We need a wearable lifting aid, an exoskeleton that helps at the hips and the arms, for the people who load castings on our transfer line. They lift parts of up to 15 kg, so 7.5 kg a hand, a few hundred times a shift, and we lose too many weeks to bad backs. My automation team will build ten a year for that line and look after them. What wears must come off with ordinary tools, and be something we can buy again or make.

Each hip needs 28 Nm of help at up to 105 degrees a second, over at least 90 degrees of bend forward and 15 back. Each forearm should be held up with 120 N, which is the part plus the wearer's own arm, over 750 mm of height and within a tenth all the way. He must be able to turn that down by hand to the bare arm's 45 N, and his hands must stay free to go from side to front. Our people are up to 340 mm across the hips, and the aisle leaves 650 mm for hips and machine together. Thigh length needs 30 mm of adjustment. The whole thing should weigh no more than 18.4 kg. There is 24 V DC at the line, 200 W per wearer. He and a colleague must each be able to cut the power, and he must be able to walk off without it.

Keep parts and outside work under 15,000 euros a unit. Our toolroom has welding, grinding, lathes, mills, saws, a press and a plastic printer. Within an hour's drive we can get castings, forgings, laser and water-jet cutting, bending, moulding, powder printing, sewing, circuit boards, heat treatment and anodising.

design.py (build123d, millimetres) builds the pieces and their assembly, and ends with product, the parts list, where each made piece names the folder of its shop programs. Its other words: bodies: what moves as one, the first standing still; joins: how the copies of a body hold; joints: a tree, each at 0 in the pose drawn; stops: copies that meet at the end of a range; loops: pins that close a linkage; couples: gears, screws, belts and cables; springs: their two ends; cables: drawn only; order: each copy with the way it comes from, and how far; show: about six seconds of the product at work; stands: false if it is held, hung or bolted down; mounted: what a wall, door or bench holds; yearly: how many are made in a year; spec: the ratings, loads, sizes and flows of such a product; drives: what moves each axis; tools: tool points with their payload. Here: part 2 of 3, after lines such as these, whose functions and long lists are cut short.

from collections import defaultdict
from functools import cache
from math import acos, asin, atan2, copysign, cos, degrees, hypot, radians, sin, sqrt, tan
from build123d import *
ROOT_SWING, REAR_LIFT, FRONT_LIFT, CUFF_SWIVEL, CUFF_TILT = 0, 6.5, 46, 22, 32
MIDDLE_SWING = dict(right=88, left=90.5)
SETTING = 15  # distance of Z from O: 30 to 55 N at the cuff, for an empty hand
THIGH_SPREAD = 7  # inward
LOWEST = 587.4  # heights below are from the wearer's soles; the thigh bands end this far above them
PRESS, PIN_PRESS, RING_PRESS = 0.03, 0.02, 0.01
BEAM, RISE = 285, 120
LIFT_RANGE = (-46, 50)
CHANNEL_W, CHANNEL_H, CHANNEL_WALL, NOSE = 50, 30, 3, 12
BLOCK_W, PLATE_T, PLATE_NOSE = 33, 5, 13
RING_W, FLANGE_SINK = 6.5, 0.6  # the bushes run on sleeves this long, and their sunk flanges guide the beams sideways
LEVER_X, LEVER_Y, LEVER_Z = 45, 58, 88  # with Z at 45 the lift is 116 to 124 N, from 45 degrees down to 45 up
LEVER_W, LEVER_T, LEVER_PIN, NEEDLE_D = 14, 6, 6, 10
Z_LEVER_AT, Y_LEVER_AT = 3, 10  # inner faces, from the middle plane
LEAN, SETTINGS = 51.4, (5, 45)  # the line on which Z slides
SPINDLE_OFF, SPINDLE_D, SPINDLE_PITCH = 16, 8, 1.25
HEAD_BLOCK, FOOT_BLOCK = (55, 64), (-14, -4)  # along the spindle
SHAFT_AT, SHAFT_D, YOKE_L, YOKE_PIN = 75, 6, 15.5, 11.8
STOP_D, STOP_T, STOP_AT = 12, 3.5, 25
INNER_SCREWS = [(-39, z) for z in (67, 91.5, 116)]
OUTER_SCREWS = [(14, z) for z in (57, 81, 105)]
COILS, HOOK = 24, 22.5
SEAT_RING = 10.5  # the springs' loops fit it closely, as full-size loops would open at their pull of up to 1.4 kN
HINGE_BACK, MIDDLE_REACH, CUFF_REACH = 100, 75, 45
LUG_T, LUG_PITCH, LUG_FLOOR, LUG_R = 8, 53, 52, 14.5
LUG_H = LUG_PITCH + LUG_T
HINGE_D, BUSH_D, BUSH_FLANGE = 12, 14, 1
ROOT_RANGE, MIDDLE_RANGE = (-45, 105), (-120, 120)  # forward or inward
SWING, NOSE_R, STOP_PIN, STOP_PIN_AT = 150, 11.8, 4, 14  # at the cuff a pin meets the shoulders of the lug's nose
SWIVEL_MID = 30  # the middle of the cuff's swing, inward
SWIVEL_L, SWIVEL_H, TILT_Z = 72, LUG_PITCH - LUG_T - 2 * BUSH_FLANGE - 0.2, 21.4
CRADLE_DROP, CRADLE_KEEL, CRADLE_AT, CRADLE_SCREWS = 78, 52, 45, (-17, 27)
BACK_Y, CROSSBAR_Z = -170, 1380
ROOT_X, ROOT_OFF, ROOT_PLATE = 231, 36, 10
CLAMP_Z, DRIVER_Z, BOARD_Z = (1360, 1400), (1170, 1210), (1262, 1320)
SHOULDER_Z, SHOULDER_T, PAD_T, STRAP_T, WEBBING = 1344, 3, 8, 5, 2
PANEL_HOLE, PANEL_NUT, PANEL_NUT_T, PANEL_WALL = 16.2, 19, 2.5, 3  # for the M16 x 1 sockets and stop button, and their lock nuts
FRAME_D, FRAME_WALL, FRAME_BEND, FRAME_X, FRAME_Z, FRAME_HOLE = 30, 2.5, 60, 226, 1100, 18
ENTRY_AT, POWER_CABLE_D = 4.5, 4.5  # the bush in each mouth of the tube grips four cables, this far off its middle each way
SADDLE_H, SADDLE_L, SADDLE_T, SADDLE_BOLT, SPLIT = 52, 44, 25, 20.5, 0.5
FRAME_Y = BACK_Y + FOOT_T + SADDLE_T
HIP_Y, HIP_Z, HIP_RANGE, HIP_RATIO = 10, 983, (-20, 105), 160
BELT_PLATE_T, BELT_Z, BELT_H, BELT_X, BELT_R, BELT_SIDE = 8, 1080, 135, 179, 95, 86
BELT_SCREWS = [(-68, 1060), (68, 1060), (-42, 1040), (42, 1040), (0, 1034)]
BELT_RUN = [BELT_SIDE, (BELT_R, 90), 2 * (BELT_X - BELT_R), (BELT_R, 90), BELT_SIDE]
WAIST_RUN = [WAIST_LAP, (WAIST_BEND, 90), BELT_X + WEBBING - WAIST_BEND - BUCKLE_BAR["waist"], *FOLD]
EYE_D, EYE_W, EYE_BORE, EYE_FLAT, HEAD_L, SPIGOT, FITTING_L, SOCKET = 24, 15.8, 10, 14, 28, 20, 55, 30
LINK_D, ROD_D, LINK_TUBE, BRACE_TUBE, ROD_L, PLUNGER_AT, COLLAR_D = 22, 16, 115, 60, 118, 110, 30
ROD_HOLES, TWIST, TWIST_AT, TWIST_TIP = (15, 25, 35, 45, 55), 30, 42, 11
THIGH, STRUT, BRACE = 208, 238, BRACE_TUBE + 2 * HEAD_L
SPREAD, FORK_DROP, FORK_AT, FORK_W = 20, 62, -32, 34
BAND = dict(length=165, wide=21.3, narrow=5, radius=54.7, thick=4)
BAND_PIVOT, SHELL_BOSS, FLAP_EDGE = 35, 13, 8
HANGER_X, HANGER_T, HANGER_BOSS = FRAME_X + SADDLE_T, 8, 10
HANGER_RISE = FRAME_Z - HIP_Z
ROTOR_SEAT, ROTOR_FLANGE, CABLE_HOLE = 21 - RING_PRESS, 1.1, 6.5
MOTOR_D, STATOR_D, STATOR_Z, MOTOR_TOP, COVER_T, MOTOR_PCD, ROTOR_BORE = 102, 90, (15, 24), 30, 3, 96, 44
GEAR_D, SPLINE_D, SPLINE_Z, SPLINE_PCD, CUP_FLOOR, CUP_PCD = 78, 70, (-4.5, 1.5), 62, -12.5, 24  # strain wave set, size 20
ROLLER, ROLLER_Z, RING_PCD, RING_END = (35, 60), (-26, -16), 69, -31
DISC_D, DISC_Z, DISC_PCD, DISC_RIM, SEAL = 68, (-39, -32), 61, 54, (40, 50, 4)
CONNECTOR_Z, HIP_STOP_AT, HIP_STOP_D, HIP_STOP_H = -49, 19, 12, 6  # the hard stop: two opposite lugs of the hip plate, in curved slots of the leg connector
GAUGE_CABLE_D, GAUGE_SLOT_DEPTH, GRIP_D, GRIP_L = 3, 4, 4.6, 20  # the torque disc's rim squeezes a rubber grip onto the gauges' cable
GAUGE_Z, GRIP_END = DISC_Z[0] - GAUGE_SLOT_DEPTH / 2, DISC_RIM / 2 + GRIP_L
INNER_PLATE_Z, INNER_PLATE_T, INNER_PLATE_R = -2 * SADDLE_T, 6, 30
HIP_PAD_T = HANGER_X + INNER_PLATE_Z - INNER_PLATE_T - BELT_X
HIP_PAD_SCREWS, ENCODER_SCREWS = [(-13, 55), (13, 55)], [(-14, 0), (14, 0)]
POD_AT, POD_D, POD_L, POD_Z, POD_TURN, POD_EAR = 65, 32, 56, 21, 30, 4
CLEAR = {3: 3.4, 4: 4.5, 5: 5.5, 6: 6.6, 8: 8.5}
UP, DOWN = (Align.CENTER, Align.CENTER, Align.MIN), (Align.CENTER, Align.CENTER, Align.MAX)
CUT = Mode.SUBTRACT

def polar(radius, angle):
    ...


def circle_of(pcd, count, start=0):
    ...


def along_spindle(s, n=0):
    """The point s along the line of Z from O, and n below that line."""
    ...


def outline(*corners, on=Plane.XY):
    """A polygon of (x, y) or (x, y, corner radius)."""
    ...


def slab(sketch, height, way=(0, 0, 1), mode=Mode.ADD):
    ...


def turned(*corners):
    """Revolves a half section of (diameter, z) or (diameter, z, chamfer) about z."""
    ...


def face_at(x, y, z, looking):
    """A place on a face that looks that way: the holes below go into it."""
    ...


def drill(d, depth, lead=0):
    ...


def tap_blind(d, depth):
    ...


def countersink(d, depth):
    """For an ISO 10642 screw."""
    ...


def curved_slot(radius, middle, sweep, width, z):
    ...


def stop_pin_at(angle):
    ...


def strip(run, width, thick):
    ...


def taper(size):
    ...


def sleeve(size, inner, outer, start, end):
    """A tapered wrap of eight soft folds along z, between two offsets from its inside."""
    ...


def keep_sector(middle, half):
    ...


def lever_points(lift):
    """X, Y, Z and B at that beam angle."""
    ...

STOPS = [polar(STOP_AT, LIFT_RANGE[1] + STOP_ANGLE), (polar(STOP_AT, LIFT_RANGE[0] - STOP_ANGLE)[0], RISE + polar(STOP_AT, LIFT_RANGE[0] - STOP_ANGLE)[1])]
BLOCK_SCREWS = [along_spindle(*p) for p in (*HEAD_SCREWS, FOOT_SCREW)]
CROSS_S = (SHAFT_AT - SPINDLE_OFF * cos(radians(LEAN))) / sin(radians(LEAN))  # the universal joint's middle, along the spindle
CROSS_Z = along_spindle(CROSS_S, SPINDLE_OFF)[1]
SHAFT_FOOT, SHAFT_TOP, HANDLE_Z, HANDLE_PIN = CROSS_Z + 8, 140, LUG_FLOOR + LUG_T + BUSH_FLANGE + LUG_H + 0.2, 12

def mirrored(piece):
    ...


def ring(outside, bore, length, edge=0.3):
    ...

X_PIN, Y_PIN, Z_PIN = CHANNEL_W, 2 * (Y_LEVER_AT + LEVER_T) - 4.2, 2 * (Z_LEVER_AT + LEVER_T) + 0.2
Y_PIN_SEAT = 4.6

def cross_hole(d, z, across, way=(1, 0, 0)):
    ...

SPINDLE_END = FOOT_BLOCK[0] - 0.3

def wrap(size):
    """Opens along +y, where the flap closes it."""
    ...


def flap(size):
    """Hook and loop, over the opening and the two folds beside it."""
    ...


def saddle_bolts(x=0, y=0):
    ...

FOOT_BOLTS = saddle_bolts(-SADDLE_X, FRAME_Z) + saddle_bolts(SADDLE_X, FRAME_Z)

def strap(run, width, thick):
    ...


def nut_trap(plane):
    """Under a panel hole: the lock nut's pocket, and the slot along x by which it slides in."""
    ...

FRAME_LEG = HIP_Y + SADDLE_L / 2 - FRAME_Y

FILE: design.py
def make_belt_plate():
    top = FRAME_Z + SADDLE_H / 2 + 2
    right = [(0, 1018, 60), (52, 1028, 20), (80, 1052, 10), (80, 1074, 8), (58, 1090, 10), (58, top, 4)]
    with BuildPart() as part:
        slab(outline(*right, *[(-c[0], *c[1:]) for c in reversed(right[1:])]), BELT_PLATE_T)
        with BuildSketch():
            with Locations((0, FRAME_Z)):
                RectangleRounded(100, 24, 6)
            with Locations((0, 1057)):
                RectangleRounded(64, 18, 6)
        extrude(amount=BELT_PLATE_T, mode=CUT)
        for points in (FOOT_BOLTS, BELT_SCREWS):
            with Locations([(*p, BELT_PLATE_T) for p in points]):
                drill(5 if points is FOOT_BOLTS else 6, BELT_PLATE_T)
    return part.part


def make_belt_boss():
    return ring(24, CLEAR[4], 7.2, 1.5)


BELT_Y = FRAME_Y + SADDLE_T + BELT_PLATE_T
BELT_START = Plane((-BELT_X, BELT_Y + BELT_R + BELT_SIDE, BELT_Z), x_dir=(0, -1, 0), z_dir=(1, 0, 0)).location


def make_hip_belt():
    with BuildPart() as part:
        strip(BELT_RUN, BELT_H, STRAP_T)
        fillet([e for e in part.edges().filter_by(Axis.Z) if abs(e.center().X) < 1e-3], 30)
        holes = [(face_at(x, BELT_Y, z, (0, -1, 0)), 6) for x, z in BELT_SCREWS]
        holes += [(face_at(side * BELT_X, HIP_Y + y, HIP_Z + z, (side, 0, 0)), 5) for side in (-1, 1) for y, z in HIP_PAD_SCREWS]
        for place, d in holes:
            with Locations(BELT_START.inverse() * place):
                drill(d, STRAP_T)
    return part.part


def make_waist_strap():
    return strap(WAIST_RUN, 50, WEBBING)


def eye():
    """A ball end about the origin, with two flats and a bore along y."""
    Sphere(EYE_D / 2)
    with Locations([(0, side * (EYE_W / 2 + 5), EYE_FLAT) for side in (-1, 1)]):
        Box(30, 10, 30, align=DOWN, mode=CUT)
    with Locations(face_at(0, EYE_W / 2, 0, (0, 1, 0))):
        drill(EYE_BORE, EYE_W, 0.3)


def make_link_head():
    with BuildPart() as part:
        turned((0, 0), (EYE_D, 0), (EYE_D, HEAD_L, 0.8), (ROD_D - 0.1, HEAD_L), (ROD_D - 0.1, HEAD_L + SPIGOT, 0.8), (0, HEAD_L + SPIGOT))
        eye()
        cross_hole(4, HEAD_L + SPIGOT / 2, ROD_D, (0, 1, 0))
    return part.part


def make_end_fitting():
    """The rod turns in it, as far as the pin can go in the slot."""
    slot = 2 * TWIST_TIP * sin(radians(TWIST)) + 4 * cos(radians(TWIST))
    with BuildPart() as part:
        turned((0, 0), (EYE_D, 0), (EYE_D, FITTING_L, 0.8), (ROD_D, FITTING_L, 0.5), (ROD_D, FITTING_L - SOCKET), (0, FITTING_L - SOCKET))
        eye()
        with BuildSketch(Plane.XZ):
            with Locations((0, TWIST_AT)):
                SlotOverall(slot, 4.2)
        extrude(amount=-EYE_D, mode=CUT)
    return part.part


def link_tube(length):
    with BuildPart() as part:
        turned((ROD_D, 0, 0.5), (LINK_D, 0, 0.4), (LINK_D, length, 0.4), (ROD_D, length, 0.5))
        cross_hole(4, SPIGOT / 2, LINK_D, (0, 1, 0))
    return part.part


def make_link_tube():
    with BuildPart() as part:
        add(link_tube(LINK_TUBE))
        with Locations(face_at(LINK_D / 2, 0, PLUNGER_AT - HEAD_L, (1, 0, 0))):
            drill(8.1, LINK_D / 2)
    return part.part


def make_brace_tube():
    with BuildPart() as part:
        add(link_tube(BRACE_TUBE))
        cross_hole(4, BRACE_TUBE - SPIGOT / 2, LINK_D, (0, 1, 0))
    return part.part


def make_link_rod():
    """Its holes set the link's length in steps of 10 mm."""
    with BuildPart() as part:
        turned((0, 0), (ROD_D - 0.1, 0, 0.8), (ROD_D - 0.1, ROD_L, 0.8), (0, ROD_L))
        for z in ROD_HOLES:
            cross_hole(5.1, z, ROD_D)
        for way in ((1, 0, 0), (0, 1, 0)):
            cross_hole(4, ROD_L - (TWIST_AT - FITTING_L + SOCKET), ROD_D, way)
    return part.part


def make_plunger_collar():
    with BuildPart() as part:
        turned((LINK_D + 0.1, -14, 0.4), (COLLAR_D, -14, 2), (COLLAR_D, 14, 2), (LINK_D + 0.1, 14, 0.4))
        with Locations(face_at(COLLAR_D / 2, 0, 0, (1, 0, 0))):
            drill(8, COLLAR_D / 2)
    return part.part


def band_pivot():
    """On the band's outer fold, looking out."""
    core = BAND["wide"] + (BAND["narrow"] - BAND["wide"]) * BAND_PIVOT / BAND["length"]
    return Pos(0, -core - BAND["radius"] - BAND["thick"], BAND_PIVOT) * Rot(90 - taper(BAND), 0, 0)


def make_thigh_shell():
    with BuildPart() as part:
        with Locations(band_pivot() * Pos(0, 0, -3)):
            Cone(20, 12, SHELL_BOSS + 3, align=UP)
        sleeve(BAND, BAND["thick"], BAND["thick"] + 3, 6, 72)
        keep_sector(-90, 45)
        with Locations(band_pivot() * Pos(0, 0, SHELL_BOSS)):
            drill(7, SHELL_BOSS + 2)
    return part.part


def make_thigh_band():
    return wrap(BAND)


def make_band_flap():
    return flap(BAND)


# ================================================================ hip drive
def neck(radius, top, z):
    with BuildSketch(Plane.XY.offset(z)) as sketch:
        Circle(radius)
        with Locations((0, top / 2)):
            RectangleRounded(SADDLE_L, top, 4)
        fillet([v for v in sketch.vertices() if abs(hypot(v.X, v.Y) - radius) < 1e-3 and abs(abs(v.X) - SADDLE_L / 2) < 1e-3], 20)
    return sketch.sketch


def make_hanger():
    """Hangs the drive from the frame: the gear on one face, the motor on the other. Their seats are bored in line from the gear's side."""
    with BuildPart() as part:
        slab(neck(MOTOR_D / 2, HANGER_RISE + SADDLE_H / 2, 0), HANGER_T)
        Cylinder(STATOR_D / 2 - 0.05, HANGER_BOSS, align=UP)
        Cylinder(SPLINE_D / 2, SPLINE_Z[1], align=UP, mode=CUT)
        with Locations((0, 0, HANGER_BOSS)):
            drill(23.5, ROTOR_FLANGE)
            drill(ROTOR_SEAT, HANGER_BOSS)
        with Locations([(*p, HANGER_BOSS) for p in circle_of(SPLINE_PCD, 12)]):
            drill(CLEAR[3], HANGER_BOSS)
            drill(6, 4)
        with Locations([(*p, HANGER_T) for p in circle_of(MOTOR_PCD, 6, 30)]):
            drill(3, HANGER_T)
        with Locations([(*p, HANGER_T) for p in saddle_bolts(0, HANGER_RISE)]):
            drill(CLEAR[5], HANGER_T)
            drill(9, 4)
    return part.part


HIP_STOPS = circle_of(2 * HIP_STOP_AT, 2, -90 + sum(HIP_RANGE) / 2)


def make_hip_plate():
    """On the belt's side of the right drive: it carries the encoder and the hip pad, and its two lugs stop the hip."""
    with BuildPart() as part:
        slab(neck(INNER_PLATE_R, HANGER_RISE + SADDLE_H / 2, 0), INNER_PLATE_T)
        with Locations([(*p, INNER_PLATE_T) for p in HIP_STOPS]):
            Cylinder(HIP_STOP_D / 2, HIP_STOP_H, align=UP)
        for d, points in ((20, [(0, 0)]), (5, saddle_bolts(0, HANGER_RISE)), (4, HIP_PAD_SCREWS), (3, ENCODER_SCREWS)):
            with Locations([(*p, INNER_PLATE_T) for p in points]):
                drill(d, INNER_PLATE_T)
    return part.part


def make_hip_plate_b():
    return mirrored(make_hip_plate())


def make_hip_pad():
    """A shell that covers the encoder and holds the belt off the drive; z = 0 lies on the hip plate."""
    with BuildPart() as part:
        slab(neck(INNER_PLATE_R, 80, 0), HIP_PAD_T)
        fillet(part.edges().group_by(Axis.Z)[-1], 3)
        with BuildSketch():
            with Locations((0, 52)):
                RectangleRounded(SADDLE_L - 6, 50, 3)
            with Locations(HIP_PAD_SCREWS):
                Rectangle(12, 10, mode=CUT)
        extrude(amount=HIP_PAD_T - 4, mode=CUT)
        Cylinder(23, HIP_PAD_T - 4, align=UP, mode=CUT)
        Box(8, 90, 9, align=(Align.CENTER, Align.MIN, Align.MIN), mode=CUT)
        with Locations([(*p, HIP_PAD_T) for p in HIP_PAD_SCREWS]):
            drill(CLEAR[4], HIP_PAD_T)
    return part.part


def make_gear_housing():
    end = ROLLER_Z[0] - 0.9
    with BuildPart() as part:
        turned((GEAR_D, 0, 0.3), (74.2, 0), (74.2, -1.2), (SPLINE_D, -1.2, 0.3), (SPLINE_D, SPLINE_Z[0]), (54, SPLINE_Z[0]), (54, ROLLER_Z[1]), (ROLLER[1], ROLLER_Z[1]), (ROLLER[1], end, 0.5), (GEAR_D, end, 0.3))
        with Locations([(*p, SPLINE_Z[0]) for p in circle_of(SPLINE_PCD, 12)]):
            tap_blind(3, 6.5)
        with Locations([face_at(*p, end, (0, 0, -1)) for p in circle_of(RING_PCD, 6, 15)]):
            tap_blind(3, 7)
    return part.part


def make_bearing_ring():
    """Clamps the crossed roller bearing, and holds the lip seal."""
    face = RING_END + SEAL[2]
    with BuildPart() as part:
        turned((SEAL[1], RING_END, 0.4), (GEAR_D, RING_END, 0.5), (GEAR_D, face, 0.3), (ROLLER[1] - 0.04, face), (ROLLER[1] - 0.04, ROLLER_Z[0], 0.3), (48, ROLLER_Z[0]), (48, face), (SEAL[1], face))
        with Locations([face_at(*p, RING_END, (0, 0, -1)) for p in circle_of(RING_PCD, 6, 15)]):
            countersink(3, SEAL[2])
    return part.part


def make_output_hub():
    end = ROLLER_Z[0] + 0.1
    with BuildPart() as part:
        turned((14, end, 0.3), (ROLLER[0], end, 0.5), (ROLLER[0], ROLLER_Z[1]), (42, ROLLER_Z[1], 0.3), (42, CUP_FLOOR - 1, 0.3), (32, CUP_FLOOR - 1), (32, CUP_FLOOR), (15.98, CUP_FLOOR), (15.98, CUP_FLOOR + 2, 0.3),
               (0, CUP_FLOOR + 2), (0, end + 4), (14, end + 4))
        with Locations([(*p, CUP_FLOOR) for p in circle_of(CUP_PCD, 8)]):
            drill(CLEAR[4], 15)
    return part.part


CUP_BOLTS = [(*p, ROLLER_Z[0]) for p in circle_of(CUP_PCD, 8)]


def make_torque_disc():
    """Four gauged spokes carry the hip's torque from hub to rim."""
    inner, outer = SEAL[0] / 2 + 1, DISC_RIM / 2
    rim = DISC_D - 0.2  # a slip fit in the leg connector's milled recess; the countersunk screws centre it
    with BuildPart() as part:
        turned((0, DISC_Z[0]), (rim, DISC_Z[0], 0.4), (rim, DISC_Z[1], 0.4), (SEAL[0], DISC_Z[1]), (SEAL[0], ROLLER_Z[0], 0.5), (13.98, ROLLER_Z[0]), (13.98, ROLLER_Z[0] + 3, 0.3), (0, ROLLER_Z[0] + 3))
        for k in range(4):
            slab(curved_slot((inner + outer) / 2, 45 + 90 * k, 64, outer - inner, DISC_Z[0]), DISC_Z[1] - DISC_Z[0], mode=CUT)
        with Locations(CUP_BOLTS):  # blind, to keep the grease in
            tap_blind(4, 10.1)
        with Locations([(*p, DISC_Z[1]) for p in circle_of(DISC_PCD, 8, 22.5)]):
            drill(4, DISC_Z[1] - DISC_Z[0])
    return part.part


def make_leg_connector():
    """Bolted to the torque disc's rim; its fork carries the thigh link."""
    face, half = DISC_Z[0], FORK_W / 2
    with BuildPart() as part:
        with BuildSketch(Plane.XY.offset(CONNECTOR_Z)) as plan:
            Circle(DISC_D / 2 + 2)
            Rectangle(FORK_W, 50, align=(Align.CENTER, Align.MAX))
            fillet([v for v in plan.vertices() if -45 < v.Y < -20], 8)
        extrude(amount=face + 1.5 - CONNECTOR_Z)
        tip, flank = -FORK_DROP - EYE_FLAT / cos(radians(SPREAD)), tan(radians(SPREAD))
        cheek = outline((-41, CONNECTOR_Z), (-41, FORK_AT + 13), (tip + 13 * flank, FORK_AT + 13, 2), (tip, FORK_AT, EYE_FLAT + 1), (tip + (FORK_AT - CONNECTOR_Z) * flank, CONNECTOR_Z, 2), on=Plane.YZ)
        extrude(cheek, half, both=True)
        gap, floor = EYE_W / 2 + 0.05, EYE_D / 2 + 1.8 - FORK_DROP
        slab(outline((-gap, -90), (gap, -90), (gap, floor, 5.2), (-gap, floor, 5.2), on=Plane.XY.offset(CONNECTOR_Z)), 40, mode=CUT)
        with Locations((0, 0, face + 1.5)):
            drill(DISC_D, 1.5)
            drill(DISC_RIM, 5.5)
        with Locations([(x, 0, face - GAUGE_SLOT_DEPTH) for x in (-30, 30)]):  # the gauges' cable leaves by the slot that looks forward
            Box(20, 5, 10, align=UP, mode=CUT)
        for middle in (-90, 90):
            slab(curved_slot(HIP_STOP_AT, middle, HIP_RANGE[1] - HIP_RANGE[0] + 1, HIP_STOP_D + 0.4, CONNECTOR_Z), 10, mode=CUT)
        with Locations([face_at(*p, CONNECTOR_Z, (0, 0, -1)) for p in circle_of(DISC_PCD, 8, 22.5)]):
            countersink(4, face - CONNECTOR_Z)
        with Locations(face_at(0, 0, CONNECTOR_Z, (0, 0, -1))):
            drill(6.1, 3)
        with Locations(face_at(half, -FORK_DROP, FORK_AT, (1, 0, 0))):
            drill(8 - PIN_PRESS, FORK_W, 0.3)
    return part.part


MOTOR_CABLE = face_at(MOTOR_D / 2, 0, 12.6, (1, 0, 0))


def make_motor_housing():
    with BuildPart() as part:
        turned((STATOR_D, HANGER_T, 0.5), (MOTOR_D, HANGER_T, 0.3), (MOTOR_D, MOTOR_TOP, 0.3), (86, MOTOR_TOP, 0.3), (86, STATOR_Z[1]), (STATOR_D, STATOR_Z[1]))
        with Locations([(*p, MOTOR_TOP) for p in circle_of(MOTOR_PCD, 6, 30)]):
            drill(CLEAR[3], MOTOR_TOP)
        with Locations(MOTOR_CABLE):
            drill(CABLE_HOLE, 8)
    return part.part


def make_motor_cover():
    top = MOTOR_TOP + COVER_T
    with BuildPart() as part:
        turned((0, top), (MOTOR_D, top, 0.8), (MOTOR_D, MOTOR_TOP, 0.3), (85.96, MOTOR_TOP), (85.96, MOTOR_TOP - 1.5, 0.3), (27, MOTOR_TOP - 1.5), (27, 25.5, 0.3), (ROTOR_SEAT, 25.5, 0.3), (ROTOR_SEAT, 30.5), (18, 30.5), (18, 31.2), (0, 31.2))
        with Locations([(*p, top) for p in circle_of(MOTOR_PCD, 6, 30)]):
            drill(CLEAR[3], COVER_T)
    return part.part


def make_rotor_shaft():
    """Carries the magnet ring between two bearings, and drives the wave generator by a flat."""
    with BuildPart() as part:
        turned((0, -3.9), (7.98, -3.9, 0.3), (7.98, 1), (12, 1, 0.4), (12, HANGER_BOSS), (14.5, HANGER_BOSS), (14.5, 13), (47, 13, 0.3), (47, 14.5), (ROTOR_BORE - 0.04, 14.5), (ROTOR_BORE - 0.04, 24.5, 0.4),
               (14.5, 24.5), (14.5, 25.5), (12, 25.5), (12, 30.4, 0.4), (0, 30.4))
        with Locations([(*p, 25) for p in circle_of(29, 6)]):
            drill(10, 13)
        with Locations((3.2 + 5, 0, 1)):
            Box(10, 10, 5, align=DOWN, mode=CUT)
        with Locations(face_at(0, 0, -3.9, (0, 0, -1))):
            tap_blind(3, 8)
    return part.part


def make_socket_pod():
    """A barrel along x under the motor, held by two of the cover's screws; either end takes the 16 mm socket."""
    top = MOTOR_TOP + COVER_T
    ears = [polar(MOTOR_PCD / 2, -90 + a) for a in (-30, 30)]
    with BuildPart() as part:
        with Locations(face_at(0, -POD_AT, POD_Z, (1, 0, 0))):
            Cylinder(POD_D / 2, POD_L)
        fillet(part.edges().filter_by(GeomType.CIRCLE), 3)
        slab(outline((-22, -POD_AT), (22, -POD_AT), (22, -40), (-22, -40), on=Plane.XY.offset(POD_Z - 12)), top - POD_Z + 12)
        Cylinder(MOTOR_D / 2 + 0.3, top, align=UP, mode=CUT)
        slab(outline((-24, -POD_AT), (24, -POD_AT), (32, -36, 5), (-32, -36, 5), on=Plane.XY.offset(top)), POD_EAR)
        with Locations(face_at(0, -POD_AT, POD_Z, (1, 0, 0))):
            Cylinder(11, POD_L - 12, mode=CUT)
            Cylinder(PANEL_HOLE / 2, POD_L, mode=CUT)
        for side in (-1, 1):
            extrude(nut_trap(Plane((side * POD_L / 2, -POD_AT, POD_Z), (0, 1, 0), (side, 0, 0))), -3, dir=(side, 0, 0), mode=CUT)
        with Locations([(*p, top + POD_EAR) for p in ears]):
            drill(CLEAR[3], POD_EAR)
    return part.part


# ================================================================ bought parts
def hexagon(across, z, height, mode=Mode.ADD):
    slab(outline(*circle_of(across / cos(radians(30)), 6), on=Plane.XY.offset(z)), height, mode=mode)


def screw(kind, d, length):
    """ISO 4762 cap, ISO 7380 button or ISO 10642 countersunk head."""
    key = {"ISO4762": {3: 2.5, 4: 3, 5: 4, 6: 5, 8: 6}}.get(kind, {3: 2, 4: 2.5, 5: 3, 6: 4, 8: 5})[d]
    wide, high = {"ISO4762": ({3: 5.5, 4: 7, 5: 8.5, 6: 10, 8: 13}[d], d), "ISO7380": ({3: 5.7, 4: 7.6, 5: 9.5, 6: 10.5, 8: 14}[d], 0.55 * d), "ISO10642": (2.24 * d, 0)}[kind]
    head = {"ISO4762": [(d, 0), (wide, 0), (wide, high, 0.1 * d)], "ISO10642": [(d, (d - wide) / 2), (wide, 0)],
            "ISO7380": [(d, 0), (wide, 0), (wide, 0.15 * high), (0.9 * wide, 0.45 * high), (0.7 * wide, 0.8 * high), (0.45 * wide, high)]}[kind]
    with BuildPart() as part:
        turned((0, -length), (d, -length, 0.1 * d), *head, (0, high))
        hexagon(key, high - 0.42 * d, d, CUT)
    return part.part


def shoulder_screw(d, length, thread, thread_l):
    """ISO 7379."""
    wide, high = {8: (13, 5.5), 10: (16, 7)}[d]
    with BuildPart() as part:
        turned((0, -length - thread_l), (thread, -length - thread_l, 0.6), (thread, -length), (d - 0.03, -length), (d - 0.03, 0), (wide, 0), (wide, high, 0.6), (0, high))
        hexagon(d / 2, high - 3, 3, CUT)
    return part.part


def lock_nut():
    with BuildPart() as part:
        hexagon(13, 0, 6.8)
        turned((0, 6.8), (12.2, 6.8), (10.4, 9.2), (0, 9.2))
        Cylinder(4, 9.2, align=UP, mode=CUT)
    return part.part


def tube(outside, bore, length, z=0):
    with BuildPart() as part:
        turned((bore, z), (outside, z), (outside, z + length), (bore, z + length))
    return part.part


def dowel(d, length):
    with BuildPart() as part:
        turned((0, 0), (d, 0, 0.1 * d), (d, length, 0.1 * d), (0, length))
    return part.part


def slotted_pin(d, length):
    """ISO 8752, as it sits in its hole, with its slit closed."""
    with BuildPart() as part:
        turned((0.6 * d, 0), (d, 0, 0.1 * d), (d, length, 0.1 * d), (0.6 * d, length))
    return part.part


def flanged(outside, bore, length, flange_d, flange_t):
    """A bush or ring; z = 0 is under the flange, and the body points to -z."""
    with BuildPart() as part:
        turned((bore, -length), (outside, -length, 0.2), (outside, 0), (flange_d, 0), (flange_d, flange_t), (bore, flange_t))
    return part.part


def tube_bush():
    """Split, so that cables go in with their plugs: two thin ones above, two thick ones below."""
    with BuildPart() as part:
        add(flanged(FRAME_D - 2 * FRAME_WALL + 0.4, 0, 10, FRAME_D - 1, 1.5))
        for d, y in ((GAUGE_CABLE_D, ENTRY_AT), (POWER_CABLE_D, -ENTRY_AT)):
            with Locations([(x, y, 1.5) for x in (-ENTRY_AT, ENTRY_AT)]):
                drill(d, 12)
    return part.part


def binding_post(length=12):
    with BuildPart() as part:
        turned((4, -length), (5.8, -length), (5.8, 0), (14, 0), (14, 1.5, 0.8), (4, 1.5))
    return part.part


def extension_spring(length, wire, outside, hook):
    """Along z from pin to pin, with a loop in the XZ plane at each end."""
    radius, eye_radius, pitch = (outside - wire) / 2, (SEAT_RING + wire) / 2, (length - 2 * hook) / COILS
    turn = Helix(pitch, pitch, radius, center=(0, 0, hook)).rotate(Axis.Z, 90)
    coils = [turn.moved(Pos(0, 0, k * pitch)).edge() for k in range(COILS)]
    loop = [(eye_radius * cos(radians(a)), 0, eye_radius * sin(radians(a))) for a in (130, 245, 360)]
    near = [Edge.make_three_point_arc(*loop), Edge.make_spline([loop[-1], turn @ 0], [(0, 0, 1), turn % 0])]
    far = [edge.rotate(Axis((0, 0, length / 2), (0, 1, 0)), 180) for edge in near]
    with BuildPart() as part:
        with BuildSketch(Plane(near[0] @ 0, z_dir=near[0] % 0)):
            Circle(wire / 2)
        sweep(path=Wire(near + coils + far))
    return part.part


def joint_yoke():
    """Half of a universal joint: hub toward +z, trunnions along x."""
    with BuildPart() as part:
        extrude(outline((-2.2, -2.2, 2.2), (2.2, -2.2, 2.2), (2.2, 8), (-2.2, 8), on=Plane.YZ), 6.1, both=True)
        Box(8, 10, 15, mode=CUT)
        turned((SHAFT_D, 7.5), (13, 7.5, 0.4), (13, YOKE_L, 0.4), (SHAFT_D, YOKE_L))
        with Locations((0, 0, YOKE_L)):
            drill(SHAFT_D, YOKE_L)
        cross_hole(2.5, 0, 13)
        cross_hole(2, YOKE_PIN, 13)
    return part.part


def joint_cross():
    with BuildPart() as part:
        Sphere(3.95)
        with Locations(Rot(0, 90, 0), Rot(90, 0, 0)):
            Cylinder(1.22, 12)
    return part.part


def hand_lever():
    with BuildPart() as part:
        turned((0, 0), (11, 0), (11, 5), (14, 5, 0.5), (14, 26, 1.5), (0, 26))
        root = Plane((0, 0, 19), x_dir=(0, 1, 0), z_dir=(-cos(radians(14)), 0, sin(radians(14))))
        for z, wide, high in ((0, 9, 8), (14, 8, 6), (38, 12, 7), (50, 8, 4)):
            with BuildSketch(root.offset(z)):
                Ellipse(wide / 2, high / 2)
        loft()
        Cylinder(SHAFT_D / 2, SHAFT_TOP - HANDLE_Z + 0.5, align=UP, mode=CUT)
        cross_hole(2, HANDLE_PIN, 14, (0, 1, 0))
    return part.part


def index_plunger():
    with BuildPart() as part:
        turned((0, -13), (5, -13, 0.5), (5, -6.8), (8, -6.8), (8, 0), (10, 0), (10, 4), (7, 4), (7, 9), (12, 10), (21, 12), (21, 16, 1.5), (10, 18), (0, 18))
    return part.part


def buckle(width, bar):
    """Side-release buckle with a bar for the webbing at each end; its two halves are drawn shut, as one"""
    with BuildPart() as part:
        with BuildSketch():
            RectangleRounded(2 * bar + 8, width + 8, 3)
            with Locations((4, width / 2 + 7), (4, -width / 2 - 7)):
                Circle(7, mode=CUT)
            with Locations((bar, 0), (-bar, 0)):
                Rectangle(12, width + 1, mode=CUT)
        extrude(amount=5, both=True)
        Box(2 * bar - 12, width + 1, 6, mode=CUT)
        with Locations([face_at(x, 0, 0, (0, 1, 0)) for x in (-bar, bar)]):
            Cylinder(2, width + 1)
    return part.part


def ball_inner():
    with BuildPart() as part:
        Sphere(7.97)
        add(tube(17, 10, 9, -4.5), mode=Mode.INTERSECT)
    return part.part


def ball_outer():
    with BuildPart() as part:
        Cylinder(9.5, 6)
        Sphere(8, mode=CUT)
    return part.part


def circular_spline():
    with BuildPart() as part:
        add(tube(SPLINE_D, 50.8, SPLINE_Z[1] - SPLINE_Z[0], SPLINE_Z[0]))
        with Locations([(*p, SPLINE_Z[1]) for p in circle_of(SPLINE_PCD, 12)]):
            drill(CLEAR[3], 10)
    return part.part


def flexspline():
    with BuildPart() as part:
        turned((16, CUP_FLOOR), (50.6, CUP_FLOOR, 0.5), (50.6, 1), (49.4, 1), (49.4, CUP_FLOOR + 0.6), (33, CUP_FLOOR + 0.6), (32, CUP_FLOOR + 2.5), (16, CUP_FLOOR + 2.5))
        with Locations([(*p, CUP_FLOOR + 2.5) for p in circle_of(CUP_PCD, 8)]):
            drill(CLEAR[4], 2.5)
    return part.part


def wave_generator():
    """The cam with its thin ball bearing."""
    with BuildPart() as part:
        add(tube(49.2, 46.4, 5, -4))
        add(tube(38.6, 0, 5, -4))
        with Locations([(*p, -1.5) for p in circle_of(42.5, 21)]):
            Cylinder(2.2, 4)
        with BuildSketch(Plane.XY.offset(-4)):
            Circle(4)
            with Locations((3.22 + 5, 0)):
                Rectangle(10, 10, mode=CUT)
        extrude(amount=5, mode=CUT)
    return part.part


def stator():
    """Laminations with eighteen wound teeth."""
    with BuildPart() as part:
        add(tube(STATOR_D - 0.04, 56, STATOR_Z[1] - STATOR_Z[0], STATOR_Z[0]))
        with BuildSketch(Plane.XY.offset(STATOR_Z[0] - 4.2)):
            with PolarLocations(35.5, 18):
                RectangleRounded(13, 9, 3)
        extrude(amount=STATOR_Z[1] - STATOR_Z[0] + 8.2)
    return part.part


def lip_seal():
    bore, outside, width = SEAL
    with BuildPart() as part:
        turned((outside, 0), (outside, width), (outside - 2, width), (outside - 2, 1), (bore + 3, 1), (bore + 2, width - 0.5), (bore - 0.3, width - 1.2), (bore + 1, 0))
    return part.part


def o_ring(bore, cord):
    with BuildPart() as part:
        Torus((bore + cord) / 2, cord / 2)
    return part.part


def gauge_bridge():
    """Four foil gauges on a flexible ring, with a terminal for the cable."""
    with BuildPart() as part:
        add(tube(39, 31, 0.3, -0.3))
        with PolarLocations(22, 4):
            Box(8, 4, 0.3, align=DOWN)
        with Locations((0, 18)):
            Box(6, 5, 3.6, align=DOWN)
    return part.part


def encoder():
    """z = 0 lies on the hip plate; the chip looks along -z."""
    with BuildPart() as part:
        turned((0, -5.6), (19.9, -5.6, 0.4), (19.9, 8, 0.8), (0, 8))
        with BuildSketch():
            SlotOverall(36, 10)
            with Locations(ENCODER_SCREWS):
                Circle(CLEAR[3] / 2, mode=CUT)
        extrude(amount=2)
    return part.part


def servo_driver():
    with BuildPart() as part:
        with BuildSketch():
            RectangleRounded(40, 52, 2)
        extrude(amount=4)
        with Locations((0, 0, 4)):
            Box(38, 30, 9, align=UP)
            with GridLocations(27, 42, 2, 2):
                Box(12, 9, 10, align=UP)
        with Locations([(0, (y - sum(DRIVER_Z) / 2), 4) for y in DRIVER_Z]):
            drill(CLEAR[4], 4)
    return part.part


def panel_socket():
    """Push-pull socket for a 16 mm panel hole; z = 0 is under its flange."""
    with BuildPart() as part:
        turned((0, -18), (14, -18), (14, -8), (16, -7), (16, 0), (22, 0), (22, 3, 1), (18, 3), (18, 6, 0.5), (13, 6), (13, -6), (0, -6))
        with Locations([(*p, -6) for p in circle_of(6, 4)]):
            Cylinder(0.8, 8, align=UP)
    return part.part


def panel_nut():
    with BuildPart() as part:
        hexagon(PANEL_NUT, 0, PANEL_NUT_T)
        Cylinder(8, PANEL_NUT_T, align=UP, mode=CUT)
    return part.part


def stop_button():
    with BuildPart() as part:
        turned((0, -17), (15, -17), (15, -7.5), (16, -7), (16, 0), (21, 0), (21, 4), (14, 4), (14, 7), (29, 8), (29, 12, 1), (20, 15), (0, 16))
    return part.part


# ================================================================ putting it together
places, bodies = defaultdict(list), defaultdict(list, frame=[])
joins, joints, loops, couples, stops, springs, cables, drives, tools, groups = ([] for _ in range(10))
X, Y, Z = Vector(1, 0, 0), Vector(0, 1, 0), Vector(0, 0, 1)
FLIP, LOWERED = Rot(180, 0, 0), Pos(0, 0, -LOWEST)


def point(place, *at):
    return [round(v, 4) for v in (LOWERED * place * Pos(*at or (0, 0, 0))).position]


def way(place, along=Z):
    return [round(v, 6) for v in (place * Pos(along)).position - place.position]


def frame_at(origin, x, z):
    return Plane(origin, x_dir=x, z_dir=z).location


def sideways(u, y, v):
    """In a segment's coordinates: a place that looks out to the side on which y lies."""
    return frame_at((u, y, v), X, Y if y > 0 else -Y)


def copy_of(piece, place, body):
    places[piece].append(LOWERED * place)
    bodies[body].append(f"{piece}-{len(places[piece])}")
    return bodies[body][-1]

class Group:
    """What is built aside, step by step."""

    def __init__(self, name, body):
        self.name, self.body, self.steps = name, body, []

    def step(self, copies, come=None, travel=60, **words):
        self.steps.append({"put": copies, **({"from": come, "travel": travel} if come and self.steps else {}), **words})

    def put(self, piece, place, along=Z, travel=60, body=None, join=None, **words):
        """One copy, or a list of them, from the side that along points to in their own coordinates."""
        many = place if isinstance(place, list) else [place]
        names = [copy_of(piece, p, body or self.body) for p in many]
        self.step(names, None if words.get("path") else way(many[0], along), travel, **words)
        joins.extend([name, *join] for name in names if join)
        return names if isinstance(place, list) else names[0]

    def unit(self, parts, along=Z, travel=60):
        """The parts of one bought unit, each as (piece, place, body)."""
        names = [copy_of(*part) for part in parts]
        self.step(names, way(parts[0][1], along), travel)
        return names

    def take(self, other, come=None, travel=100, **words):
        groups.append({"group": other.name, "steps": other.steps})
        self.step(["@" + other.name], come, travel, **words)


def hinge(name, on, moves, place, along, span=None, **words):
    # Where holds_by is "hand", it is the wearer's arm, thigh or back that moves and holds the joint
    joints.append({"name": name, "type": "hinge", "on": on, "moves": moves, "at": point(place), "axis": way(place, along), **({"range": list(span)} if span else {}), **words})


def stopped(name, span, between):
    stops.extend({"joint": name, "at": end, "between": pair} for end, pair in zip(span, between))


def swing_span(middle, now):
    return middle - SWING / 2 - now, middle + SWING / 2 - now


def side_plates(block, name, kind, origin, beams):
    """Both side plates of an end block, with their bushes, sleeves and stops."""
    found = []
    for side, letter in ((-1, "A"), (1, "B")):
        group = Group(f"{name} {kind.lower()} plate {letter}", block.body)
        plate = group.put(f"{kind} plate {letter}", origin * frame_at((0, side * BLOCK_W / 2, 0), -side * X, side * Y))
        face = side * (BLOCK_W / 2 + PLATE_T)
        for height, beam_body in zip((0, RISE), beams):
            pivot = "Pivot" if (kind, height) == ("Outer", 0) else "Large pivot"
            group.put(f"{pivot} bush", origin * sideways(0, face - side * FLANGE_SINK, height), travel=15, join=(plate, "press"))
            group.put(f"{pivot} sleeve", origin * sideways(0, side * (CHANNEL_W / 2 - CHANNEL_WALL), height), travel=15, body=beam_body)
        if kind == "Inner":
            found = group.put("Beam stop", [origin * sideways(u, face, v) for u, v in STOPS], travel=15)
            group.put("Screw M4x8 countersunk", [origin * sideways(u, face + side * STOP_T, v) for u, v in STOPS], travel=20)
        block.take(group, way(origin, side * Y), 40)
        block.put("Screw M6x16 countersunk", [origin * sideways(u, face, v) for u, v in (INNER_SCREWS if kind == "Inner" else OUTER_SCREWS)], travel=30)
        if kind == "Inner":
            block.put("Screw M4x12 countersunk", [origin * sideways(u, face, v) for u, v in BLOCK_SCREWS], travel=30)
    return found


def lever_at(group, name, piece, origin, start, end, y, body, needles, come):
    place = origin * frame_at((start[0], y, start[1]), (end[0] - start[0], 0, end[1] - start[1]), Y if y > 0 else -Y)
    own = Group(f"{name} {piece.lower()} {'B' if y > 0 else 'A'}", body)
    copy = own.put(piece, place)
    own.put("Needle bush", [place * Pos(x, 0, 0) for x in needles], travel=15, join=(copy, "press"))
    group.take(own, way(origin, come), 80)


def pin_screws(group, origin, at, length, body, screw_piece="Screw M4x6 button"):
    for side in (-1, 1):
        group.put(screw_piece, origin * sideways(at[0], side * length / 2, at[1]), travel=15, body=body)


def axle_screw(group, origin, at, side, body):
    place = origin * sideways(at[0], side * CHANNEL_W / 2, at[1])
    group.put("Axle washer", place, travel=15, body=body)
    group.put("Screw M5x10 button black", place * Pos(0, 0, 1.2), travel=25, body=body)


def adjuster(name, origin, inner):
    """Spindle, slider, both spindle blocks and the universal joint."""
    turning, sliding, cross, hand = (f"{name} {word}" for word in ("spindle", "slider", "cross", "hand lever"))
    e, n = (Vector(p[0], 0, p[1]) for p in (along_spindle(1), along_spindle(0, 1)))
    axis = origin * frame_at(n * SPINDLE_OFF, n, e)
    upright = origin * Pos(-SHAFT_AT, 0, CROSS_Z)
    group = Group(f"{name} adjuster", inner)
    head = group.put("Spindle head", axis)
    group.put("Spindle bush", axis * Pos(0, 0, HEAD_BLOCK[1]), travel=20, join=(head, "press"))
    spindle = group.put("Spindle", axis, travel=90, body=turning)
    slider = group.put("Slider", origin * frame_at(n * SPINDLE_OFF + e * SETTING, e, Y), -X, 45, sliding)
    group.put("Spindle foot", axis, -Z, 20)
    group.put("Wide washer M3", axis * Pos(0, 0, SPINDLE_END) * FLIP, travel=15, body=turning)
    group.put("Screw M3x6 button", axis * Pos(0, 0, SPINDLE_END - 0.8) * FLIP, travel=20, body=turning)
    middle = axis * Pos(0, 0, CROSS_S)
    low, _, high = group.unit([("Joint yoke", middle * FLIP, turning), ("Joint cross", middle, cross), ("Joint yoke", upright * Rot(0, 0, 90), hand)], -Z, 20)
    group.put("Slotted pin 2x12", middle * face_at(-6, 0, -YOKE_PIN, X), travel=20, body=turning, join=(spindle, "press"))
    per_degree = SPINDLE_PITCH / 360
    joints.append({"name": sliding, "type": "slide", "on": inner, "moves": sliding, "at": point(axis, 0, 0, SETTING), "axis": way(axis), "range": [r - SETTING for r in SETTINGS]})
    hinge(turning, inner, turning, axis, -Z, [(r - SETTING) / per_degree for r in SETTINGS])
    couples.append({"follows": sliding, "drive": turning, "ratio": per_degree, "between": [slider, spindle]})
    hinge(cross, turning, cross, middle, X)
    hinge(hand, inner, hand, upright, Z)
    loops.append({"between": [cross, hand], "at": point(upright), "axis": way(upright, Y)})
    return group, high


def segment(name, origin, lift, spring_piece, bracket, reach, stop_turn=None):
    """One parallelogram with its spring; gives its group, its inner bracket, its adjuster's shaft, and the stop and the place of the next hinge."""
    inner, lower, upper, outer, y_body, z_body, hand, sliding = (f"{name} {w}" for w in ("inner block", "lower beam", "upper beam", "outer block", "lever y", "lever z", "hand lever", "slider"))
    x, y, z, b = lever_points(lift)
    along, across = (Vector(p[0], 0, p[1]) for p in (polar(1, lift), polar(1, lift + 90)))
    group = Group(name, inner)
    lugs = origin * Pos(-HINGE_BACK, 0, LUG_FLOOR + LUG_T + BUSH_FLANGE)
    moving = group.put("Inner bracket", lugs)
    for height in (0, LUG_PITCH):
        group.put("Hinge bush", lugs * Pos(0, 0, height) * FLIP, travel=15, join=(moving, "press"))
    inside, _ = adjuster(name, origin, inner)
    inside.put("Pin Z", origin * frame_at((z[0], 0, z[1]), X, Y), travel=30, body=sliding)
    for side in (-1, 1):
        lever_at(inside, name, "Lever z", origin, z, y, side * Z_LEVER_AT, z_body, (0, LEVER_Z), side * Y)
    pin_screws(inside, origin, z, Z_PIN, sliding)
    group.take(inside, way(origin, -Z), 120)
    shaft = group.put("Adjuster shaft", origin * Pos(-SHAFT_AT, 0, 0), travel=100, body=hand)
    group.put("Slotted pin 2x12", origin * frame_at((-SHAFT_AT, -6, CROSS_Z + YOKE_PIN), X, Y), travel=20, body=hand, join=(shaft, "press"))
    beam_stops = side_plates(group, name, "Inner", origin, (lower, upper))
    low_beam = group.put("Lower beam", origin * Rot(0, -lift, 0), X, 120, lower)
    for side in (-1, 1):
        stub = origin * sideways(0, side * (CHANNEL_W / 2 - CHANNEL_WALL - RING_W), 0)
        group.put("Stub axle", stub, body=lower, path=[way(origin, -side * Y * 10), way(origin, along * 330)])
        axle_screw(group, origin, (0, 0), side, lower)
    for side in (-1, 1):
        lever_at(group, name, "Lever y", origin, x, y, side * Y_LEVER_AT, y_body, (0,), along)
        group.put("Lever spacer", origin * frame_at((x[0], side * (Y_LEVER_AT + LEVER_T + 0.1), x[1]), along, side * Y), X, 270, lower)
    group.put("Pin spacer", origin * frame_at((x[0], 0.1 - Y_LEVER_AT, x[1]), along, Y), X, 270, lower)
    group.put("Pin X", origin * frame_at((x[0], 0, x[1]), X, Y), travel=60, body=lower)
    pin_screws(group, origin, x, X_PIN, lower)
    pull = Vector(b[0] - y[0], 0, b[1] - y[1]).normalized()
    hooked = Group(f"{name} spring", y_body)
    spring = hooked.put(spring_piece, origin * frame_at((y[0], 0, y[1]), (-pull.Z, 0, pull.X), pull))
    hooked.put("Lever spacer", origin * frame_at((y[0], 0.1 - Z_LEVER_AT, y[1]), X, Y), -Z, 30)
    spacer = -(CHANNEL_W / 2 - CHANNEL_WALL - RING_W)
    hooked.put("Axle spacer", origin * frame_at((b[0], spacer, b[1]), X, Y), travel=50, body=lower)
    group.take(hooked, way(origin, (along + across).normalized()), 80)
    for side in (-1, 1):
        group.put("Lever shim", origin * frame_at((y[0], side * (Z_LEVER_AT + LEVER_T), y[1]), across, side * Y), X, 25, y_body)
    group.put("Pin Y", origin * frame_at((y[0], 0, y[1]), X, Y), travel=45, body=y_body)
    pin_screws(group, origin, y, Y_PIN + 2.24 * 4 - Y_PIN_SEAT, y_body, "Screw M4x8 countersunk")
    end = origin * Pos(b[0], 0, b[1])
    block = Group(f"{name} outer block", outer)
    stop = block.put(bracket, end * Pos(reach, 0, LUG_FLOOR))
    if stop_turn:
        stop = block.put("Slotted pin 4x16", end * Pos(reach, 0, LUG_FLOOR) * Pos(*stop_pin_at(stop_turn)), -Z, 25, join=(stop, "press"))
    side_plates(block, name, "Outer", end, (lower, upper))
    group.take(block, way(origin, X), 80)
    top_places = [(0, RISE), (b[0], b[1] + RISE)]
    group.put("Upper axle spacer", [origin * frame_at((u, spacer, v), Z, Y) for u, v in top_places], X, 30, upper)
    high_beam = group.put("Upper beam", origin * Pos(0, 0, RISE) * Rot(0, -lift, 0) * FLIP, -Z, 60, upper)
    for axle, at, body in (("Axle", b, lower), *[("Upper axle", p, upper) for p in top_places]):
        group.put(axle, origin * frame_at((at[0], 0, at[1]), X, Y), travel=60, body=body)
        for side in (-1, 1):
            axle_screw(group, origin, at, side, body)
    span = [limit - lift for limit in LIFT_RANGE]
    hinge(f"{name} lift", inner, lower, origin, -Y, span, holds_by="hand")
    stopped(f"{name} lift", span, ([high_beam, beam_stops[1]], [low_beam, beam_stops[0]]))
    hinge(f"{name} pivot B", lower, outer, end, Y)
    hinge(f"{name} upper pivot", inner, upper, origin * Pos(0, 0, RISE), -Y)
    loops.append({"between": [upper, outer], "at": point(end, 0, 0, RISE), "axis": way(origin, Y)})
    hinge(f"{name} pin X", lower, y_body, origin * Pos(x[0], 0, x[1]), Y)
    hinge(f"{name} pin Y", y_body, z_body, origin * Pos(y[0], 0, y[1]), Y)
    loops.append({"between": [z_body, sliding], "at": point(origin, z[0], 0, z[1]), "axis": way(origin, Y)})
    springs.append({"copy": spring, "from": [y_body, point(origin, y[0], 0, y[1])], "to": [lower, point(end)]})
    return group, moving, shaft, stop, end * Pos(reach, 0, 0)


def swing_hinge(group, name, on, segment_name, axis, side, span, lugs, ends, shaft):
    """Hangs a segment on its two pins; its hand lever, which passes over them, comes last."""
    for height in (LUG_FLOOR, LUG_FLOOR + LUG_PITCH):
        group.put("Hinge pin", axis * Pos(0, 0, height + LUG_T), body=on, path=[way(axis, Z * 28), way(axis, X * -60)] if height == LUG_FLOOR else [way(axis, Z * 60)])
        group.put("Lock nut M8", axis * Pos(0, 0, height) * FLIP, travel=14, body=on)
    handle, hand = axis * Pos(HINGE_BACK - SHAFT_AT, 0, HANDLE_Z), f"{segment_name} hand lever"
    group.put("Hand lever", handle, travel=30, body=hand)
    group.put("Slotted pin 2x12", handle * frame_at((0, -6, HANDLE_PIN), X, Y), travel=20, body=hand, join=(shaft, "press"))
    hinge(name, on, f"{segment_name} inner block", axis, side * Z, span)
    stopped(name, span, [[lugs, end] for end in ends])


def forearm_cuff(group, name, post, side, on, stop_pin):
    """Swivel, cradle and cuff on the front segment's outer block."""
    swivel, cuff = f"{name} swivel", f"{name} cuff"
    base = post * Pos(0, 0, LUG_FLOOR + LUG_T + BUSH_FLANGE) * Rot(0, 0, side * CUFF_SWIVEL)
    own = Group(swivel, swivel)
    block = own.put("Cuff swivel", base)
    for place in (base * FLIP, base * Pos(0, 0, SWIVEL_H)):
        own.put("Hinge bush", place, travel=15, join=(block, "press"))
    own.put("Cuff post", post * Pos(0, 0, LUG_FLOOR + LUG_H / 2), travel=60, body=on)
    pin = own.put("Slotted pin 4x16", base * face_at(SWIVEL_L - 8.5, 0, TILT_Z - STOP_PIN_AT, X), travel=25, join=(block, "press"))
    group.take(own, way(base, X), 50)
    for place in (post * Pos(0, 0, LUG_FLOOR) * FLIP, post * Pos(0, 0, LUG_FLOOR + LUG_H)):
        group.put("Screw M6x16 button", place, travel=25, body=on)
    forearm, up = (Vector(0, -side * p[0], p[1]) for p in (polar(1, CUFF_TILT), polar(1, CUFF_TILT + 90)))
    centre = Vector(SWIVEL_L + BUSH_FLANGE + LUG_T / 2, 0, TILT_Z)
    cradle_at = base * frame_at(centre + up * CRADLE_DROP - forearm * CRADLE_AT, up.cross(forearm), forearm)
    own = Group(cuff, cuff)
    arm = own.put("Cradle arm", base * frame_at(centre, up, side * X) * Pos(0, 0, -LUG_T / 2))
    own.put("Hinge bush", base * face_at(SWIVEL_L + BUSH_FLANGE, 0, TILT_Z, -X), travel=15, join=(arm, "press"))
    cradle = own.put("Cradle", cradle_at, Y, 30)
    own.put("Screw M4x12 button", [cradle_at * face_at(0, 4.5 - CRADLE_KEEL, CRADLE_AT + z, Y) for z in CRADLE_SCREWS], travel=40)
    sleeve_copy = own.put("Cuff", cradle_at, Y, 40, join=(cradle, "glue"))
    own.put("Cuff flap", cradle_at, Y, 40, join=(sleeve_copy, "sew"))  # sewn on one side; the other opens by hook and loop
    group.take(own, way(base, X), 60)
    group.put("Hinge pin", base * face_at(SWIVEL_L, 0, TILT_Z, X), travel=40, body=swivel)
    span = swing_span(SWIVEL_MID, CUFF_SWIVEL)
    hinge(swivel, on, swivel, base, side * Z, span)
    stopped(swivel, span, [[block, stop_pin]] * 2)
    span = swing_span(0, CUFF_TILT)
    hinge(f"{name} cuff tilt", swivel, cuff, base * Pos(centre), -side * X, span, holds_by="hand")
    stopped(f"{name} cuff tilt", span, [[arm, pin]] * 2)
    tools.append({"on": cradle, "at": point(cradle_at, 0, 0, CRADLE_AT), "payload_kg": 7.5})


def passive_arm(whole, name, side, root_stops):
    root = Pos(side * ROOT_X, BACK_Y + ROOT_OFF, CROSSBAR_Z - LUG_FLOOR - LUG_H / 2) * Rot(0, 0, 90 - side * (90 - ROOT_SWING))
    rear, rear_lugs, rear_shaft, land, middle = segment(f"{name} rear", root * Pos(HINGE_BACK, 0, 0), REAR_LIFT, "Rear spring", "Middle bracket", MIDDLE_REACH)
    turned_in = middle * Rot(0, 0, side * MIDDLE_SWING[name])
    front, front_lugs, front_shaft, cuff_pin, post = segment(f"{name} front", turned_in * Pos(HINGE_BACK, 0, 0), FRONT_LIFT, "Front spring", "Cuff bracket", CUFF_REACH, side * SWIVEL_MID)
    forearm_cuff(front, name, post, side, f"{name} front outer block", cuff_pin)
    whole.take(rear, way(root, X), 80)
    swing_hinge(whole, f"{name} root swing", "frame", f"{name} rear", root, side, [a - ROOT_SWING for a in ROOT_RANGE], rear_lugs, root_stops, rear_shaft)
    whole.take(front, way(middle * Rot(0, 0, side * 45), X), 80)
    swing_hinge(whole, f"{name} middle swing", f"{name} rear outer block", f"{name} front", turned_in, side, [a - MIDDLE_SWING[name] for a in MIDDLE_RANGE], front_lugs, [land] * 2, front_shaft)


def link_head(group, place, travel=60):
    own = Group(f"{group.name} head {len(places['Link head']) + 1}", group.body)
    head = own.put("Link head", place)
    own.put("Link bush", place * face_at(0, -7.5, 0, Y), travel=30, join=(head, "press"))
    group.take(own, way(place, -Z), travel)
    group.put("Slotted pin 4x20", place * face_at(0, -10, HEAD_L + SPIGOT / 2, Y), travel=30, join=(head, "press"))
    return head


def telescopic_link(name, place, length, body, end_body, eye_axis):
    """Along z from its head's pin, with the plunger toward +x; gives the group, the head, the fitting with its pin, and the fitting's place."""
    group = Group(name, body)
    group.put("Link tube", place * Pos(0, 0, HEAD_L))
    head = link_head(group, place)
    group.put("Plunger collar", place * Pos(0, 0, PLUNGER_AT), travel=60)
    rod = group.put("Link rod", place * Pos(0, 0, length - FITTING_L + SOCKET - ROD_L), travel=100)
    group.put("Index plunger", place * face_at(COLLAR_D / 2, 0, PLUNGER_AT, X), travel=25)
    end = place * frame_at((0, 0, length), eye_axis.cross(-Z), -Z)
    fitting = group.put("End fitting", end, -Z, 45, end_body)
    group.put("Link bush", end * face_at(0, -7.5, 0, Y), travel=30, body=end_body, join=(fitting, "press"))
    pin = group.put("Slotted pin 4x16", end * face_at(0, TWIST_TIP - 16, TWIST_AT, Y), travel=30, join=(rod, "press"))
    return group, head, [fitting, pin], end


def thigh_link(whole, name, side, drive, connector):
    link, fitting, band = (f"{name} thigh {word}" for word in ("link", "fitting", "band"))
    down, out = (Vector(side * p[0], 0, p[1]) for p in (polar(1, -90 - THIGH_SPREAD), polar(1, -THIGH_SPREAD)))
    top = frame_at((drive * Pos(0, -FORK_DROP, FORK_AT)).position, out, down)
    group, head, twist_stop, end = telescopic_link(link, top, THIGH, link, fitting, X)
    pivot = end * frame_at((0, EYE_W / 2 - 16 + 0.1, 0), X, Y)
    band_at = pivot * (band_pivot() * Pos(0, 0, SHELL_BOSS)).inverse()
    own = Group(band, band)
    shell = own.put("Thigh shell", band_at)
    own.put("Insert M6", pivot, travel=20, join=(shell, "press"))  # knurled, and melted in
    sleeve_copy = own.put("Thigh band", band_at, Y, 60, join=(shell, "glue"))
    own.put("Band flap", band_at, Y, 60, join=(sleeve_copy, "sew"))  # sewn on one side; the other opens by hook and loop
    group.take(own, way(pivot, -Z), 40)
    group.put("Shoulder screw 8x16", pivot * Pos(0, 0, 16), travel=40, body=band)
    whole.take(group, way(top), 60)
    whole.put("Dowel 8x32", drive * face_at(-16, -FORK_DROP, FORK_AT, X), travel=45, body=f"{name} hip", join=(connector, "press"))
    span, other = (THIGH_SPREAD - SPREAD, THIGH_SPREAD + SPREAD), "left" if side > 0 else "right"
    hinge(f"{name} thigh spread", f"{name} hip", link, Pos(top.position), -side * Y, span, holds_by="hand", after={f"{other} thigh spread": span[1]})
    stopped(f"{name} thigh spread", span, [[head, connector]] * 2)
    hinge(f"{name} thigh twist", link, fitting, end, side * Z, (-TWIST, TWIST), holds_by="hand")
    stopped(f"{name} thigh twist", (-TWIST, TWIST), [twist_stop] * 2)
    hinge(f"{name} band pivot", fitting, band, pivot, side * Z, holds_by="hand")


def drive_at(side):
    return frame_at((side * HANGER_X, HIP_Y, HIP_Z), side * Y, side * X)


def pod_at(side):
    return drive_at(side) * Rot(0, 0, -side * POD_TURN)


def hip_drive(whole, name, side, tube_copy):
    d, hip, rotor = drive_at(side), f"{name} hip", f"{name} hip rotor"
    at = lambda z, p=(0, 0): d * Pos(*p, z)
    under = lambda z, p=(0, 0): at(z, p) * FLIP
    group = Group(f"{name} hip drive", "frame")
    housing = group.put("Gear housing", d)
    group.unit([("Roller bearing outer ring", at(ROLLER_Z[0]), "frame"), ("Roller bearing inner ring", at(ROLLER_Z[0]), hip)], -Z, 25)
    own = Group(f"{name} bearing ring", "frame")
    bearing_ring = own.put("Bearing ring", d)
    own.put("Lip seal", at(RING_END), -Z, 15, join=(bearing_ring, "press"))
    group.take(own, way(d, -Z), 20)
    group.put("Screw M3x10 countersunk", [under(RING_END, p) for p in circle_of(RING_PCD, 6, 15)], travel=20)
    group.put("Output hub", d, travel=40, body=hip)
    own = Group(f"{name} torque sensor", hip)
    disc = own.put("Torque disc", d)
    own.put("Gauge bridge", at(DISC_Z[0]) * Rot(0, 0, -side * 90), -Z, 15, join=(disc, "glue"))
    group.take(own, way(d, -Z), 25)
    _, cup = group.unit([("Circular spline", d, "frame"), ("Flexspline", d, hip)], travel=30)
    group.put("Screw M4x25 cap", [at(CUP_FLOOR + 2.5, p) for p in circle_of(CUP_PCD, 8)], travel=45, body=hip)
    group.put("O-ring", at(-0.6), travel=15)
    motor = Group(f"{name} motor", "frame")
    hanger = motor.put("Hanger", d)
    outer, _ = motor.unit([("Input bearing outer ring", at(HANGER_BOSS - ROTOR_FLANGE), "frame"), ("Input bearing inner ring", at(HANGER_BOSS - 5), rotor)], travel=15)
    joins.append([outer, hanger, "press"])
    shaft = motor.put("Rotor shaft", d, travel=30, body=rotor)
    magnets = motor.put("Motor rotor", at(14.5), travel=25, body=rotor, join=(shaft, "glue"))
    cam = motor.put("Wave generator", d, -Z, 15, rotor)
    motor.put("Wide washer M3", under(-4), travel=15, body=rotor)
    motor.put("Screw M3x6 button", under(-4.8), travel=20, body=rotor)
    group.take(motor, way(d), 30)
    group.put("Screw M3x16 cap", [at(HANGER_BOSS - 4, p) for p in circle_of(SPLINE_PCD, 12)], travel=40)
    own = Group(f"{name} stator", "frame")
    can = own.put("Motor housing", d * Rot(0, 0, 90 - side * 30))
    windings = own.put("Motor stator", d * Rot(0, 0, 90 - side * 30), -Z, 30, join=(can, "glue"))
    own.put("Motor grommet", d * Rot(0, 0, 90 - side * 30) * MOTOR_CABLE, travel=15, join=(can, "press"))
    group.take(own, way(d), 40)
    own = Group(f"{name} motor cover", "frame")
    cover = own.put("Motor cover", d)
    outer, _ = own.unit([("Rotor bearing outer ring", at(25.5), "frame"), ("Rotor bearing inner ring", at(25.5), rotor)], -Z, 15)
    joins.append([outer, cover, "press"])
    group.take(own, way(d), 20)
    own = Group(f"{name} pod", "frame")
    pod = own.put("Socket pod", pod_at(side))
    own.put("Panel nut", pod_at(side) * frame_at((-side * (POD_L / 2 - PANEL_WALL), -POD_AT, POD_Z), Y, side * X), X, 30)
    own.put("Supply socket" if side > 0 else "Switch socket", pod_at(side) * face_at(-side * POD_L / 2, -POD_AT, POD_Z, -side * X), travel=30)
    own.put("Grommet", pod_at(side) * face_at(side * POD_L / 2, -POD_AT, POD_Z, side * X), travel=20, join=(pod, "press"))
    group.take(own, way(d), 40)
    ears = (270, 270 - side * 2 * POD_TURN)
    group.put("Screw M3x30 button", [at(MOTOR_TOP + COVER_T, polar(MOTOR_PCD / 2, a)) for a in range(30, 360, 60) if a not in ears], travel=40)
    group.put("Screw M3x35 button", [at(MOTOR_TOP + COVER_T + POD_EAR, polar(MOTOR_PCD / 2, a)) for a in ears], travel=45)
    own = Group(f"{name} leg connector", hip)
    connector = own.put("Leg connector", d)
    own.put("Cable grip", d * frame_at((side * DISC_RIM / 2, 0, GAUGE_Z), Z, side * X), X, 15)
    group.take(own, way(d, -Z), 40)
    group.put("Screw M4x16 countersunk", [under(CONNECTOR_Z, p) for p in circle_of(DISC_PCD, 8, 22.5)], travel=25, body=hip)
    group.put("Encoder magnet", at(CONNECTOR_Z), -Z, 15, hip, (connector, "glue"))
    inside = at(INNER_PLATE_Z - INNER_PLATE_T) * Rot(0, 180, 0)
    own = Group(f"{name} hip plate", "frame")
    own.put("Hip plate" if side > 0 else "Hip plate B", at(INNER_PLATE_Z - INNER_PLATE_T))
    own.put("Encoder", inside, travel=20)
    own.put("Screw M3x6 button", [inside * Pos(*p, 2) for p in ENCODER_SCREWS], travel=20)
    for half in (-1, 1):
        whole.put("Saddle", d * frame_at((0, HANGER_RISE, -SADDLE_T), half * Z, X), X, 40, join=(tube_copy, "clamp"))
    whole.put("Tube bush", frame_at((side * FRAME_X, FRAME_Y + FRAME_LEG, FRAME_Z), -X, Y), travel=20, join=(tube_copy, "press"))
    whole.take(group, way(d), 80)
    whole.take(own, way(d, -Z), 30)
    whole.put("Screw M5x60 cap", [at(HANGER_T - 4, p) for p in saddle_bolts(0, HANGER_RISE)], travel=70)
    whole.put("Hip pad", inside, travel=30)
    hinge(hip, "frame", hip, d, side * Z, HIP_RANGE)
    hinge(rotor, "frame", rotor, d, side * Z)
    couples.append({"follows": rotor, "drive": hip, "ratio": -HIP_RATIO, "between": [cam, cup], "unit": True})
    # The motor would give 45 Nm through the gear; rated and peak are the gear's limits, and the speed is that at the rated torque.
    drives.append({"joint": hip, "by": [windings, magnets], "rated": 28, "peak": 64, "speed": 105, "brake": False})
    return connector


SPINE = frame_at((0, BACK_Y, 0), -X, Y)
